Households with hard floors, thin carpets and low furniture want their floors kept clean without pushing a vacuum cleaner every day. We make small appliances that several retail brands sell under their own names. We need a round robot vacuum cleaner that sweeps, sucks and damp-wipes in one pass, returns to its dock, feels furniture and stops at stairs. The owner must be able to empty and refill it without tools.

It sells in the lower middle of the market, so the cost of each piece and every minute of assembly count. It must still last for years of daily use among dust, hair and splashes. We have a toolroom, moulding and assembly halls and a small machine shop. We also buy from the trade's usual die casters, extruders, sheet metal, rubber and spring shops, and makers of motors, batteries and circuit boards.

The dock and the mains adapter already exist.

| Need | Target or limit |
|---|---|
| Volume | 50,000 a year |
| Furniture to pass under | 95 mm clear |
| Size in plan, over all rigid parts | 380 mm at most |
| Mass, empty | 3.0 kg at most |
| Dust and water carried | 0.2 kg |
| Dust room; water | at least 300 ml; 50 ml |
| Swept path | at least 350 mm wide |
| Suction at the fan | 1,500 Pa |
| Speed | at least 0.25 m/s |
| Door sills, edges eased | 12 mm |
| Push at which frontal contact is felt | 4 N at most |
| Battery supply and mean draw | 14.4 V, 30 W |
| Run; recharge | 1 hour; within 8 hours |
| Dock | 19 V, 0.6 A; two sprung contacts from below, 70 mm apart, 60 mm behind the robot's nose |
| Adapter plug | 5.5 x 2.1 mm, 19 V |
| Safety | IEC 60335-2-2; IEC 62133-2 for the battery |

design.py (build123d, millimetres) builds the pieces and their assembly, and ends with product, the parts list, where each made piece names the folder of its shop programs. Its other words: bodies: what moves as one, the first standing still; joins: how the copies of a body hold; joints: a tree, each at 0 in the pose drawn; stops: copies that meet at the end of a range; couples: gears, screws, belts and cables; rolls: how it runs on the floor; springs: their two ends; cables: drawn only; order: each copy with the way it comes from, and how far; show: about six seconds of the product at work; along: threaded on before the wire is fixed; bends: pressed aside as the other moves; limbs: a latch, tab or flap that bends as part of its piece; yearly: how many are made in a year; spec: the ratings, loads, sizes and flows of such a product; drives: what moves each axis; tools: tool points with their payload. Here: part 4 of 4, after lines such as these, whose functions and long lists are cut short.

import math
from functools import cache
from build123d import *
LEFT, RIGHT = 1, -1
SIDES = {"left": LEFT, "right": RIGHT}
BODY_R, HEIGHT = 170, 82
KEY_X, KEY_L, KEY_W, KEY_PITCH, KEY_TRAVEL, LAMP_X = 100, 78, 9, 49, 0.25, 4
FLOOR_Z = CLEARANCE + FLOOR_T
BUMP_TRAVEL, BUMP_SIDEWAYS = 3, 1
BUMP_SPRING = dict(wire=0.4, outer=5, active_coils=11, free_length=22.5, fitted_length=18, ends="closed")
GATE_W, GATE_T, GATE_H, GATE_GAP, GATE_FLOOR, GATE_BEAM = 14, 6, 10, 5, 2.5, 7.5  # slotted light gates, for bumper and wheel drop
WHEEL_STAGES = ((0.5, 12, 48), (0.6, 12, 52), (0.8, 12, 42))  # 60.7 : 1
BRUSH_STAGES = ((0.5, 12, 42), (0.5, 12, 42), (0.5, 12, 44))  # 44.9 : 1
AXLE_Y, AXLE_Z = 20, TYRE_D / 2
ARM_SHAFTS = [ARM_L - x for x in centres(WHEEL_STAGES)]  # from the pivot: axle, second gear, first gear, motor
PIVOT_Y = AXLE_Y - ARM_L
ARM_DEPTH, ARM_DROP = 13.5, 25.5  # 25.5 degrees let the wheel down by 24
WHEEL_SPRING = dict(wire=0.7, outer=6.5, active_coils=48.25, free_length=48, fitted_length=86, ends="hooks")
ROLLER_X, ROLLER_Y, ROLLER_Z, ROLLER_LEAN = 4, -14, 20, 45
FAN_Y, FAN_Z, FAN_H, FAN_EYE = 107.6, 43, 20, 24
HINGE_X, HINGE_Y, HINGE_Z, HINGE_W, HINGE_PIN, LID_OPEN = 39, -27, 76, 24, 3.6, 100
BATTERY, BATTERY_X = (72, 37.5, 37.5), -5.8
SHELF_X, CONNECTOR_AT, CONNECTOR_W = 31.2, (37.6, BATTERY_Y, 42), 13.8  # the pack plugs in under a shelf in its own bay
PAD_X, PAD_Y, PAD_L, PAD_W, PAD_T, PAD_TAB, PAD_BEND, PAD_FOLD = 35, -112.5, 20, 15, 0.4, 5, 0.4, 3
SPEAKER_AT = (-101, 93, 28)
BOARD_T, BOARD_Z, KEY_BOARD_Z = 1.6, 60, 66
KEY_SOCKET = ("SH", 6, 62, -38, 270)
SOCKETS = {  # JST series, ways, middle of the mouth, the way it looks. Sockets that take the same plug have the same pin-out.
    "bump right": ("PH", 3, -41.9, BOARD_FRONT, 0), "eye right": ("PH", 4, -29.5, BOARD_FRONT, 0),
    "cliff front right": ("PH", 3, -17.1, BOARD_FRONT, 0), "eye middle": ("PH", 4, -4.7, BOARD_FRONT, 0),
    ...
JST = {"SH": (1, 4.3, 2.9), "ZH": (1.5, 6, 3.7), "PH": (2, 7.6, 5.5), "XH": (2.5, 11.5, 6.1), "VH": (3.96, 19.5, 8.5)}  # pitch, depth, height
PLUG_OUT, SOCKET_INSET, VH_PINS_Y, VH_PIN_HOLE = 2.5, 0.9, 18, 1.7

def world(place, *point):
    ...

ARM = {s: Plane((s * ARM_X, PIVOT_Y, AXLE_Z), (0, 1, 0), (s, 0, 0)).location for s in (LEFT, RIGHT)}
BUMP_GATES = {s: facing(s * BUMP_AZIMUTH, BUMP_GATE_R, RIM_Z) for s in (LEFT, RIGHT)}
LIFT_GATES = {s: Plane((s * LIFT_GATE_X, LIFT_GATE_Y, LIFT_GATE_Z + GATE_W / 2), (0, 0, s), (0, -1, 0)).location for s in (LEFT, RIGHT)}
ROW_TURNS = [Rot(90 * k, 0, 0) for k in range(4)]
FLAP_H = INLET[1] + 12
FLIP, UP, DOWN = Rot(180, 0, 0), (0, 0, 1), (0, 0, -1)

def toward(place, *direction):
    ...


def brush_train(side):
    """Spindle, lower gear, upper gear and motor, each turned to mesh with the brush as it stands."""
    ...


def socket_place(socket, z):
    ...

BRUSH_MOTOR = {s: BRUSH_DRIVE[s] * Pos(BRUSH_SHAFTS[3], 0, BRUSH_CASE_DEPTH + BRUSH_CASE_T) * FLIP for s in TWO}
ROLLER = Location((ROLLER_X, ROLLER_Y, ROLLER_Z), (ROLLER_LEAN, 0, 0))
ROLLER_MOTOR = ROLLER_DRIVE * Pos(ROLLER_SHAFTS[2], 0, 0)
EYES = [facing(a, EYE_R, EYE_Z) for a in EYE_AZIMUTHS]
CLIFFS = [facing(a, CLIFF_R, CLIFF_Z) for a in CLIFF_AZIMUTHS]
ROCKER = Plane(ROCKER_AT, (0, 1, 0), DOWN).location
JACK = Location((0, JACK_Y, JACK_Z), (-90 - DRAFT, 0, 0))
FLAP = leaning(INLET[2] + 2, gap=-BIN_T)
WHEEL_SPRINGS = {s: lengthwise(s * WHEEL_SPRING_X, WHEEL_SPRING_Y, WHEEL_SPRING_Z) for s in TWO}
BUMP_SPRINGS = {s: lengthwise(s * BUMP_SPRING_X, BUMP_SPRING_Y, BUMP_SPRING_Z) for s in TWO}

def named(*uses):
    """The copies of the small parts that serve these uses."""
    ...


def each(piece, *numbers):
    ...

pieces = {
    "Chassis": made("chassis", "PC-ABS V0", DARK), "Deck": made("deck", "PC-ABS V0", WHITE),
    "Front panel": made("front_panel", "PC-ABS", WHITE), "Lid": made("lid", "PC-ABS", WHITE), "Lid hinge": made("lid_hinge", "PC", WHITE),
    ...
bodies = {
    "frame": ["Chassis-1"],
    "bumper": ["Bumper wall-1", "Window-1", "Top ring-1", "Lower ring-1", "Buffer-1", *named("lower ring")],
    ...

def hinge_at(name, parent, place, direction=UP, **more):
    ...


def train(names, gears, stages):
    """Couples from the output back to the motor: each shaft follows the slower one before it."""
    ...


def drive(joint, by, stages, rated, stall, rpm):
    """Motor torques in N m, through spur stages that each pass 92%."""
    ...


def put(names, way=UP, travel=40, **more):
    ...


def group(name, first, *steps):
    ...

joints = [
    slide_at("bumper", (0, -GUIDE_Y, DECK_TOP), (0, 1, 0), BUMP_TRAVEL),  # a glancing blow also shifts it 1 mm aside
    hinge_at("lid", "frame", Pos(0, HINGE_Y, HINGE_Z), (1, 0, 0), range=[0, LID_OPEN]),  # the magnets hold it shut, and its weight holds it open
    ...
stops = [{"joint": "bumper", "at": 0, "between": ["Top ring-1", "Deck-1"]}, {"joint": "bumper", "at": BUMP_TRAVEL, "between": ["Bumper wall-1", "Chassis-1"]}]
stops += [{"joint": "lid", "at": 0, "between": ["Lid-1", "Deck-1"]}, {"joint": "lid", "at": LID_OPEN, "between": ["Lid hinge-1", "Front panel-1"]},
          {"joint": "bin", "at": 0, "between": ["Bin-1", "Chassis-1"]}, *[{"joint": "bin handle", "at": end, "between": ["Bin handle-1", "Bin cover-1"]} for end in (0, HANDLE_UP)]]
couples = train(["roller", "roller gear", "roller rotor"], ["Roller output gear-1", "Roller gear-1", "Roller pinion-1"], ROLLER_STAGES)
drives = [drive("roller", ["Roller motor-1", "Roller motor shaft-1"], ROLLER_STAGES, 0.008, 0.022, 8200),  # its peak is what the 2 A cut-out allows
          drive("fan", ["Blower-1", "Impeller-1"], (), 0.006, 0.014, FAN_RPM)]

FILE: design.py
joins = [
    # The welds are ultrasonic. The top ring is too large for a horn, and is solvent-bonded in its rebate.
    ["Window-1", "Bumper wall-1", "glue"], ["Top ring-1", "Bumper wall-1", "glue"], *[[h, "Lid-1", "weld"] for h in each("Lid hinge", 1, 2)],
    *[[b, "Key strip-1", "rests"] for b in each("Key switch button", 1, 2)], *[[k, "Key board-1", "solder"] for k in (*each("Key switch", 1, 2), *named("key socket"))],
    *[[plug, "Main board-1", "solder"] for plug in named(*(f"{load} socket" for load in SOCKETS))],
    ["Caster stem-1", "Caster fork-1", "press"], ["Caster axle-1", "Caster roller-1", "press"], ["Caster axle-1", "Caster fork-1", "snap"],
    *[[p, "Roller gearcase-1", "press"] for p in named("drive bush")], ["Roller pinion-1", "Roller motor shaft-1", "press"],
    *[[p, "Roller core-1", "press"] for p in (*named("idle bush"), *each("Roller blade", 1, 2))], *[[row, "Roller core-1", "glue"] for row in each("Bristle row", 1, 2)],
    ["Roller cap-1", *named("idle bush"), "snap"], ["Scraper-1", "Roller guard-1", "press"], ["Roller guard-1", "Chassis-1", "snap"],  # each edge pulls off with about 23 N
    ["Inlet seal-1", "Roller housing-1", "glue"], ["Outlet seal-1", "Fan duct-1", "glue"], ["Blower seal-1", "Fan duct-1", "glue"], ["Battery pad-1", "Chassis-1", "glue"],
    ["Bin cover-1", "Bin-1", "snap"], ["Bin handle-1", "Bin cover-1", "snap"], ["Bin seal-1", "Bin cover-1", "glue"], ["Bin flap-1", "Bin-1", "glue"], ["Duct seal-1", "Chassis-1", "glue"],
    [*named("deck magnet"), "Deck-1", "glue"], [*named("lid magnet"), "Lid-1", "glue"], ["Battery connector-1", "Chassis-1", "snap"],
    ["Tank lid-1", "Tank-1", "weld"], ["Tank plug-1", "Tank lid-1", "press"], *[[w, "Tank-1", "press"] for w in each("Wick", 1, 2)],
    ["Hook tape-1", "Tank-1", "glue"], ["Tank lid-1", "Chassis-1", "snap"],  # its rear edge pulls off with about 10 N, and it weighs 1.2 when full
    *[[p, "Chassis-1", "stake"] for p in each("Charging pad", 1, 2)],  # their tabs are folded over, not upset
    ["Power switch-1", "Chassis-1", "snap"], ["Speaker-1", "Chassis-1", "glue"],
]
springs, bends, side_steps, brush_steps = [], [], [], []

for k, (n, s) in enumerate(SIDES.items(), 1):
    cover, hood, case = f"{n.title()} gearcase cover-1", f"{n.title()} wheel hood-1", f"Wheel gearcase-{k}"
    shafts = [f"wheel {n}", f"second gear {n}", f"first gear {n}", f"wheel rotor {n}"]
    gears = [f"Wheel output gear-{k}", f"Wheel second gear-{k}", f"Wheel first gear-{k}", f"Motor pinion-{k}"]
    brush_shafts = [f"brush {n}", f"lower brush gear {n}", f"upper brush gear {n}", f"brush rotor {n}"]
    brush_gears = [f"Brush spindle-{k}", f"Brush gear-{2 * k - 1}", f"Brush gear-{2 * k}", f"Motor pinion-{k + 2}"]
    tufts, out, inward = each("Tuft", 3 * k - 2, 3 * k - 1, 3 * k), (s, 0, 0), (-s, 0, 0)
    motor, brush_drive = [f"Wheel motor-{k}", f"Wheel rotor-{k}"], [f"Brush motor-{k}", f"Brush motor shaft-{k}"]
    bodies |= {name: [gear] for name, gear in zip(shafts + brush_shafts, gears + brush_gears)}
    bodies[f"arm {n}"] = [case, cover, motor[0], *named(f"wheel bush {n}", f"wheel pins {n}", f"wheel motor {n}", f"wheel cover {n}")]
    bodies[shafts[0]] += [f"Wheel-{k}", f"Tyre-{k}", *named(f"wheel {n}")]
    bodies[shafts[3]] += motor[1:]
    bodies[brush_shafts[0]] += [f"Brush hub-{k}", f"Brush arms-{k}", f"Brush felt-{k}", *tufts, *named(f"brush {n}")]
    bodies[brush_shafts[3]] += brush_drive[1:]
    joints += [hinge_at(f"arm {n}", "frame", ARM[s], (0, 0, -s), range=[0, ARM_DROP], lifted=True),
               *[hinge_at(name, f"arm {n}", ARM[s] * Pos(x, 0, 0), (0, 0, s)) for name, x in zip(shafts, ARM_SHAFTS)],
               *[hinge_at(name, "frame", p, (0, 0, -s)) for name, p in zip(brush_shafts, brush_train(s))]]
    stops += [{"joint": f"arm {n}", "at": end, "between": [cover, hood]} for end in (0, ARM_DROP)]
    couples += train(shafts, gears, WHEEL_STAGES) + train(brush_shafts, brush_gears, BRUSH_STAGES)
    drives += [drive(shafts[0], motor, WHEEL_STAGES, 0.0035, 0.02, 4800), drive(brush_shafts[0], brush_drive, BRUSH_STAGES, 0.0009, 0.005, 6400)]
    springs += [{"copy": f"Wheel spring-{k}", "from": [f"arm {n}", world(WHEEL_SPRINGS[s], 0, 0, 0)], "to": ["frame", world(WHEEL_SPRINGS[s], 0, 0, WHEEL_SPRING["fitted_length"])]},
                {"copy": f"Bumper spring-{k}", "from": ["bumper", world(BUMP_SPRINGS[s], 0, 0, 0)], "to": ["frame", world(BUMP_SPRINGS[s], 0, 0, BUMP_SPRING["fitted_length"])]}]
    bends += [[t, other] for t in tufts for other in (f"Tyre-{k}", *each("Bristle row", 1, 2), *each("Roller blade", 1, 2))]
    joins += [*[[p, case, "press"] for p in named(f"wheel bush {n}")],
              [gears[3], motor[1], "press"], [brush_gears[3], brush_drive[1], "press"], [f"Tyre-{k}", f"Wheel-{k}", "overmould"],
              *[[f"Brush arms-{k}", t, "overmould"] for t in (f"Brush hub-{k}", *tufts)]]
    side_steps += [
        group(f"brush drive {n}", f"Brush gearcase-{k}", put(named(f"brush pins {n}")), *[put(g) for g in brush_gears[:3]],
              group(f"brush cover {n}", f"Brush gearcase cover-{k}", put(brush_drive), put(named(f"brush motor {n}"), DOWN), put(brush_gears[3], DOWN)), put(f"@brush cover {n}")),
        put(f"@brush drive {n}", travel=60), put(named(f"brush drive {n}")),
        group(f"wheel module {n}", case, put(named(f"wheel bush {n}"), inward), put(named(f"wheel pins {n}"), out), put(motor, inward, 60), put(named(f"wheel motor {n}"), out),
              put(gears[3], out), put(gears[2], out), put(gears[0], out), put(gears[1], out), put(cover, out), put(named(f"wheel cover {n}"), out),
              group(f"wheel {n}", f"Wheel-{k}", put(f"Tyre-{k}", inward)), put(f"@wheel {n}", inward), put(named(f"wheel {n}"), inward)),
        put(f"@wheel module {n}", travel=80), put(hood), put(named(f"hood {n}")), put(f"Light gate-{k + 2}"), put(f"Wheel spring-{k}")]
    brush_steps += [group(f"side brush {n}", [f"Brush hub-{k}", *tufts], put(f"Brush arms-{k}"), put(f"Brush felt-{k}")), put(f"@side brush {n}", DOWN), put(named(f"brush {n}"), DOWN)]

OUTBOARD = (-1, 0, 0)  # from the roller's drive end
order = [
    {"put": ["Chassis-1"]}, put(each("Charging pad", 1, 2), DOWN), put(["Power switch-1", "Power switch rocker-1"], DOWN),
    put("Charging jack-1", (0, 1, 0)), put("Jack nut-1", (0, -1, 0), 15), put("Speaker-1"), put("Battery connector-1", DOWN, 60),
    group("caster", "Caster fork-1", put("Caster stem-1", DOWN), group("caster roller", "Caster roller-1", put("Caster axle-1", (1, 0, 0))), put("@caster roller", DOWN)),
    put("@caster", DOWN), put("Caster clip-1", (-1, 0, 0), 10),
    put(each("Cliff sensor", 1, 2, 3, 4)), put(named("cliffs")), put(each("Light gate", 1, 2)),
    group("roller unit", "Roller housing-1",
          group("roller drive", "Roller gearcase-1", put(named("drive bush"), (1, 0, 0)), put(named("roller pin"), OUTBOARD), put(["Roller motor-1", "Roller motor shaft-1"], (1, 0, 0)),
                put(named("roller motor"), OUTBOARD), put("Roller output gear-1", OUTBOARD), put("Roller gear-1", OUTBOARD), put("Roller pinion-1", OUTBOARD),
                put("Roller gearcase cover-1", OUTBOARD), put(named("roller cover"), OUTBOARD)),
          put("@roller drive", OUTBOARD, 60), put(named("roller drive"), OUTBOARD), put("Inlet seal-1", (0, 1, 0))),
    put("@roller unit", travel=70), put(named("housing")), *side_steps, put(each("Obstacle sensor", 1, 2, 3)), put(named("eyes")),
    group("duct", "Fan duct-1", put("Outlet seal-1", (0, -1, 0)), put("Blower seal-1")), put("Duct seal-1"), put("@duct", travel=60),
    put(named("under blower")), put(["Blower-1", "Impeller-1"]), put(named("over blower")), put(named("blower washers")), put(named("blower")),
    group("main board", "Main board-1", put(named(*(f"{load} socket" for load in SOCKETS)))), put("@main board"), put(named("main board")),
    group("bin", "Bin-1", put("Bin flap-1", path=[[0, 3, 0], [0, 0, 50]]), put(["Filter-1", "Filter edge-1"], travel=60), put("Prefilter-1", travel=60),
          group("bin cover", "Bin cover-1", put("Bin seal-1", DOWN), put("Bin handle-1")), put("@bin cover")), put("@bin", travel=70),
    group("top", "Deck-1", put(each("Bumper spring", 1, 2)),
          group("bumper", "Bumper wall-1", put("Window-1", (0, -1, 0), 110), put("Top ring-1")), put("@bumper", travel=60),
          put(named("deck magnet")), group("lid", "Lid-1", put(each("Lid hinge", 1, 2), DOWN), put(named("lid magnet"), DOWN)), put("@lid"), put("Front panel-1"), put(named("panel"), DOWN),
          put("Key strip-1", DOWN, 60),
          group("key board", "Key board-1", *[put([f"Key switch-{k}", f"Key switch button-{k}"]) for k in (1, 2)], put(named("key socket"))),
          put("@key board", DOWN, 60), put(named("key board"), DOWN)),
    put("@top", travel=60), put(named("towers"), DOWN, 70),
    group("lower ring", "Lower ring-1", put("Buffer-1")), put("@lower ring", DOWN), put(named("lower ring"), DOWN),
    put("Battery pad-1", DOWN, 60), put("Battery-1", DOWN, 60), put("Battery door-1", DOWN), put(named("door"), DOWN),
    group("roller", "Roller core-1", put(named("idle bush"), (1, 0, 0)),
          *[put(row, toward(ROLLER * turn, *UP)) for row, turn in zip(("Bristle row-1", "Roller blade-1", "Bristle row-2", "Roller blade-2"), ROW_TURNS)], put("Roller cap-1", (1, 0, 0))),
    {"put": ["@roller"], "path": [[5.6, 0, 0], [0, 0, -45]]},
    group("guard", "Roller guard-1", put("Scraper-1")), put("@guard", DOWN), *brush_steps,
    group("mop", "Tank-1", put(each("Wick", 1, 2)), put("Tank lid-1"), put("Tank plug-1"), put(["Hook tape-1", "Mop cloth-1"], DOWN)), put("@mop", DOWN),
]


def lead(d, colours, load, *way, **end):
    """Wires from a plug on the main board."""
    pitch, _, high = JST[SOCKETS[load][0]]
    return wires(d, colours, socket_place(SOCKETS[load], BOARD_Z) * Pos(0, -PLUG_OUT, high / 2), pitch, *way, **end)


def wires(d, colours, plug, pitch, *way, apart=(0, 0, 0), arrive=None, body="frame", crossed=False):
    """Wires side by side from a plug that looks toward -y, through these points. The last lies on body, midway between terminals at +-apart.
    Crossed, they change places there."""
    colours, points = colours.split(), [plug.position, *map(Vector, way)]
    legs = [(b - a).normalized() for a, b in zip(points, points[1:])]
    heads = [h.normalized() for h in (Vector(toward(plug, 0, -1, 0)), *(a + b for a, b in zip(legs, legs[1:])), Vector(arrive) if arrive else legs[-1])]
    sides = [Vector(toward(plug, 1, 0, 0))]
    for head in heads[1:]:
        sides.append((sides[-1] - head * sides[-1].dot(head)).normalized())
    gaps = len(colours) - 1
    spread = [sides[0] * (pitch * gaps / 2), *(side * (0.55 * d * gaps) for side in sides[1:-1]), Vector(apart) * math.copysign(1, sides[-1].dot(Vector(apart)))]
    if crossed:
        spread[-1] = -spread[-1]
    return [{"d": d, "finish": f"{colour} rubber",
             "through": [[body if p is points[-1] else "frame", [round(v, 2) for v in p + aside * (2 * k / max(gaps, 1) - 1)], [round(v, 3) for v in head]]
                         for p, aside, head in zip(points, spread, heads)]} for k, colour in enumerate(colours)]


def side_leads(n, s):
    m = lambda *points: [(s * x, y, z) for x, y, z in points]
    k, motor = (0 if s == LEFT else 1), BRUSH_MOTOR[s]
    gate = lambda load, place, *way: lead(1, "red black yellow", f"{load} {n}", *m(*way), world(place, 0, GATE_T / 2, 1.3), apart=toward(place, 1.3, 0, 0), arrive=toward(place, 0, -1, 0))
    return [
        *lead(1.1, "red black orange brown white yellow", f"wheel {n}", *m((82, -65, 64.3), (93.4, PIVOT_Y - 11, 61.5), (93.4, PIVOT_Y, AXLE_Z + 18)), apart=(0, 3.75, 0), arrive=DOWN, body=f"arm {n}"),
        *gate("lift", LIFT_GATES[s], (90, -76, 63), (112, -52, 60), (119, -28, 60), (125, -22.2, 61.5)),
        *lead(1, "red black", f"brush {n}", *m((78, -88, 64), (88, -86, 62), (87, -92, 58)), world(motor, 0, 0, -20), apart=toward(motor, 0, 8, 0), arrive=toward(motor, 1, 0, 0), crossed=s == RIGHT),
        *lead(1, "red black blue", f"cliff side {n}", *m((92, -100, 66), (120, -76, 63), (138, -54, 61), (148.5, -42, 60), (150.5, -24, 54), (151.5, -6, 48)), world(CLIFFS[2 + k], 0, 0, 5), apart=toward(CLIFFS[2 + k], 2, 0, 0), arrive=DOWN),
        *lead(1, "red black blue", f"cliff front {n}", *m((22, -140, 60), (31, -145, 50)), world(CLIFFS[k], 0, 0, 5), apart=toward(CLIFFS[k], 2, 0, 0), arrive=DOWN),
        *lead(1, "red black white yellow", f"eye {n}", *m((37, -139, 67), (62, -138, 68), (86, -124, 66)), world(EYES[1 + k], -5 * s, 2.2, 16), apart=toward(EYES[1 + k], 0, 1.65, 0), arrive=toward(EYES[1 + k], s, 0, 0)),
        *gate("bump", BUMP_GATES[s], (46, -138, 61), (58, -138, 51), (68, -129, 43), (76, -126.5, 38.6)),
        *lead(1.2, "red" if s == LEFT else "black", "pads", (4 + 4 * s, -138, 57), *m((12, -132, 44), (21, -120, 34), (PAD_X - PAD_L / 2 - 2.7, PAD_Y, FLOOR_Z + PAD_T)), arrive=DOWN),
    ]


# Rails. VBAT: the pack, 12 to 16.8 V, through a 7 A fuse and a MOSFET that the rocker switch turns on; 2.2 A in work, 6.7 A with every drive at its limit.
#   Its wires (0.8 mm2), panel connector (9 A) and socket (10 A) bear more than the fuse.
# VCHG: 19 V 0.6 A from the pads ("pads") or the jack ("jack"), each through a diode, to a CN3704 charger: 0.5 A, then 16.8 V +-1% until the current tapers.
#   It needs no controller, wakes a flat pack by trickle, and stops when the pack's thermistor is too hot or cold.
# +3V3: step-down converter, 0.5 A, fed through diodes from VBAT, the pads or the jack: controller, gyroscope, radio, speaker.
# SENSORS: +3V3 through a MOSFET that is off in standby, 0.2 A: infrared sensors, light gates, encoders.
# Wheel motors: one DRV8870 bridge each, limited to 1.2 A, with the Hall encoders in the same six-core lead ("wheel").
# Side brush motors (0.5 A stalled, cut at 0.3) and roller motor (cut at 2 A): low-side MOSFETs, each with a shunt and a flyback diode ("brush", "roller").
#   Red is VBAT. On the marked terminal it turns the roller's and the left brush's motor clockwise, seen from the shaft; the right brush's wires are crossed at its motor.
# Blower: own driver, 1.1 A, with PWM in and speed out ("fan"). Pack and thermistor: "battery". Keys and radio: "keys". Speaker: "speaker".
# Inputs: bumper gates ("bump"), wheel-drop gates ("lift"), cliff sensors ("cliff"), obstacle and dock sensors ("eye").
# There are no brakes and no stop button: the bridges short the wheel motors, and the rocker switch ("rocker") cuts every drive.
cables = [
    *side_leads("left", LEFT), *side_leads("right", RIGHT),
    *lead(1, "red black white yellow", "eye middle", world(EYES[0], -2, 4.5, 16), apart=(2, 0, 0), arrive=(0, -1, 0)),
    *lead(1.9, "black white red", "battery", (35, -48, 59), (37.6, -55, 52), (37.6, -66, 55), world(Pos(*CONNECTOR_AT), 0, 0, 7), apart=(0, 4.2, 0), arrive=DOWN),
    *wires(1.9, "black white red", Plane(world(Pos(*CONNECTOR_AT), 0, 0, -20), (0, 1, 0), (1, 0, 0)).location, 4.2, (37.6, -68, 17.5), (37.6, -61.5, 26), (36.5, -63, 35),
           (BATTERY_X + BATTERY[0] / 2, -65, 39), apart=(0, 2.5, 0), arrive=(-1, 0, 0)),
    # The key lead lies in a loop of 190, so that it is plugged in while the top stands on edge over the chassis.
    *lead(0.8, "red black white yellow green blue", "keys", (17, -47, 58), (28, -44, 51), (62, -45, 50), (82, -36, 50), (82, -12, 50), (62, -4, 50), (48, -12, 50), (54, -27, 52), (55, -37, 62),
          world(socket_place(KEY_SOCKET, KEY_BOARD_Z), 0, -PLUG_OUT, JST["SH"][2] / 2), apart=(0, 2.5, 0), arrive=(1, 0, 0)),
    *lead(1.5, "black red", "roller", (-3, -45, 59), (-12, -41.5, 50), world(ROLLER_MOTOR, 0, 0, -42.8), apart=toward(ROLLER_MOTOR, 0, 9.1, 0), arrive=OUTBOARD),
    *lead(0.8, "red black", "rocker", (-22, -42, 66), (-50, -37, 67), (-80, -28, 68), (-92, 0, 64), (-94, 26, 52), world(ROCKER, 2.5, 0, -16.5), apart=toward(ROCKER, 2.5, 0, 0), arrive=DOWN),
    *lead(1.2, "red black", "jack", (-30, -45, 66), (-54, -41, 68), (-84, -31, 67), (-96, 0, 60), (-99, 44, 52), (-102, 68, 46), (-84, 92, 40), (-58, 126, 37), (-24, 133, 36),
          world(JACK, -3.25, 0, -10.6), apart=(0, 1.2, 0), arrive=(1, 0, -0.5)),
    *lead(0.8, "red black", "speaker", (-38, -47, 65), (-58, -44, 67), (-88, -34, 66), (-100, 0, 62), (-102.5, 44, 58), (-104, 76, 52), world(Pos(*SPEAKER_AT) * FLIP, 0, -8.9, -4), apart=(1.4, 0, 0), arrive=DOWN),
    *lead(1.2, "red black blue yellow", "fan", (-51, -47.5, 65), (-76, -44, 68.5), (-96, -26, 69), (-100, 10, 66), (-103, 50, 62), (-103, 76, 59), (-78, 96, 59), (-48, FAN_Y, 62),
          (-24, FAN_Y, FAN_Z + FAN_H + 2.8), apart=(0, 3, 0), arrive=(1, 0, 0)),
]

sweeping = lambda turns: {"brush left": 360 * turns, "brush right": 360 * turns, "roller": 1080 * turns, "fan": 2160 * turns}
product = {
    "name": "Robot vacuum cleaner", "yearly": 50000, "pieces": pieces, "bodies": bodies, "joins": joins, "joints": joints, "stops": stops,
    "couples": couples, "springs": springs, "bends": bends, "drives": drives, "cables": cables, "order": order,
    "limbs": [{"name": "flap", "of": "Bin flap-1", "box": [[-31, -7, -1], [31, FLAP_H, 2]], "at": world(FLAP, 0, -7, 0.25), "axis": [1, 0, 0], "range": [0, 60]}],
    "rolls": {"along": [0, -1, 0], "wheels": [["wheel left", "Tyre-1"], ["wheel right", "Tyre-2"], ["caster roller", "Caster roller-1"]]},
    "tools": [{"on": "Bin-1", "at": [0, 35, 40], "payload_kg": 0.2}],
    "show": [{"move": {"keys": KEY_TRAVEL}, "seconds": 0.2}, {"move": {"keys": 0}, "seconds": 0.2},
             {"move": {"roll": 350, **sweeping(3)}, "seconds": 2, "steady": True}, {"move": {"bumper": BUMP_TRAVEL}, "seconds": 0.2},
             {"move": {"roll": 200, "bumper": 0, **sweeping(5)}, "seconds": 1.2, "steady": True},
             {"move": {"lid": LID_OPEN}, "seconds": 0.7}, {"move": {"bin handle": 90}, "seconds": 0.3}, {"move": {"bin": 60}, "seconds": 0.6},
             {"move": {"bin": 0}, "seconds": 0.4}, {"move": {"bin handle": 0}, "seconds": 0.2}, {"move": {"lid": 0}, "seconds": 0.5}],
    "spec": {"size": [None, None, HEIGHT], "grams": 2700,
             "volts": 14.4, "watts": 30, "run_hours": 1,
             "flows": [{"of": "air", "bar": 0.015, "in": [0, ROLLER_Y + 12, 42], "out": [48.5, 130, 34], "open": {"flap": 60}, "bore": 10}]},
}
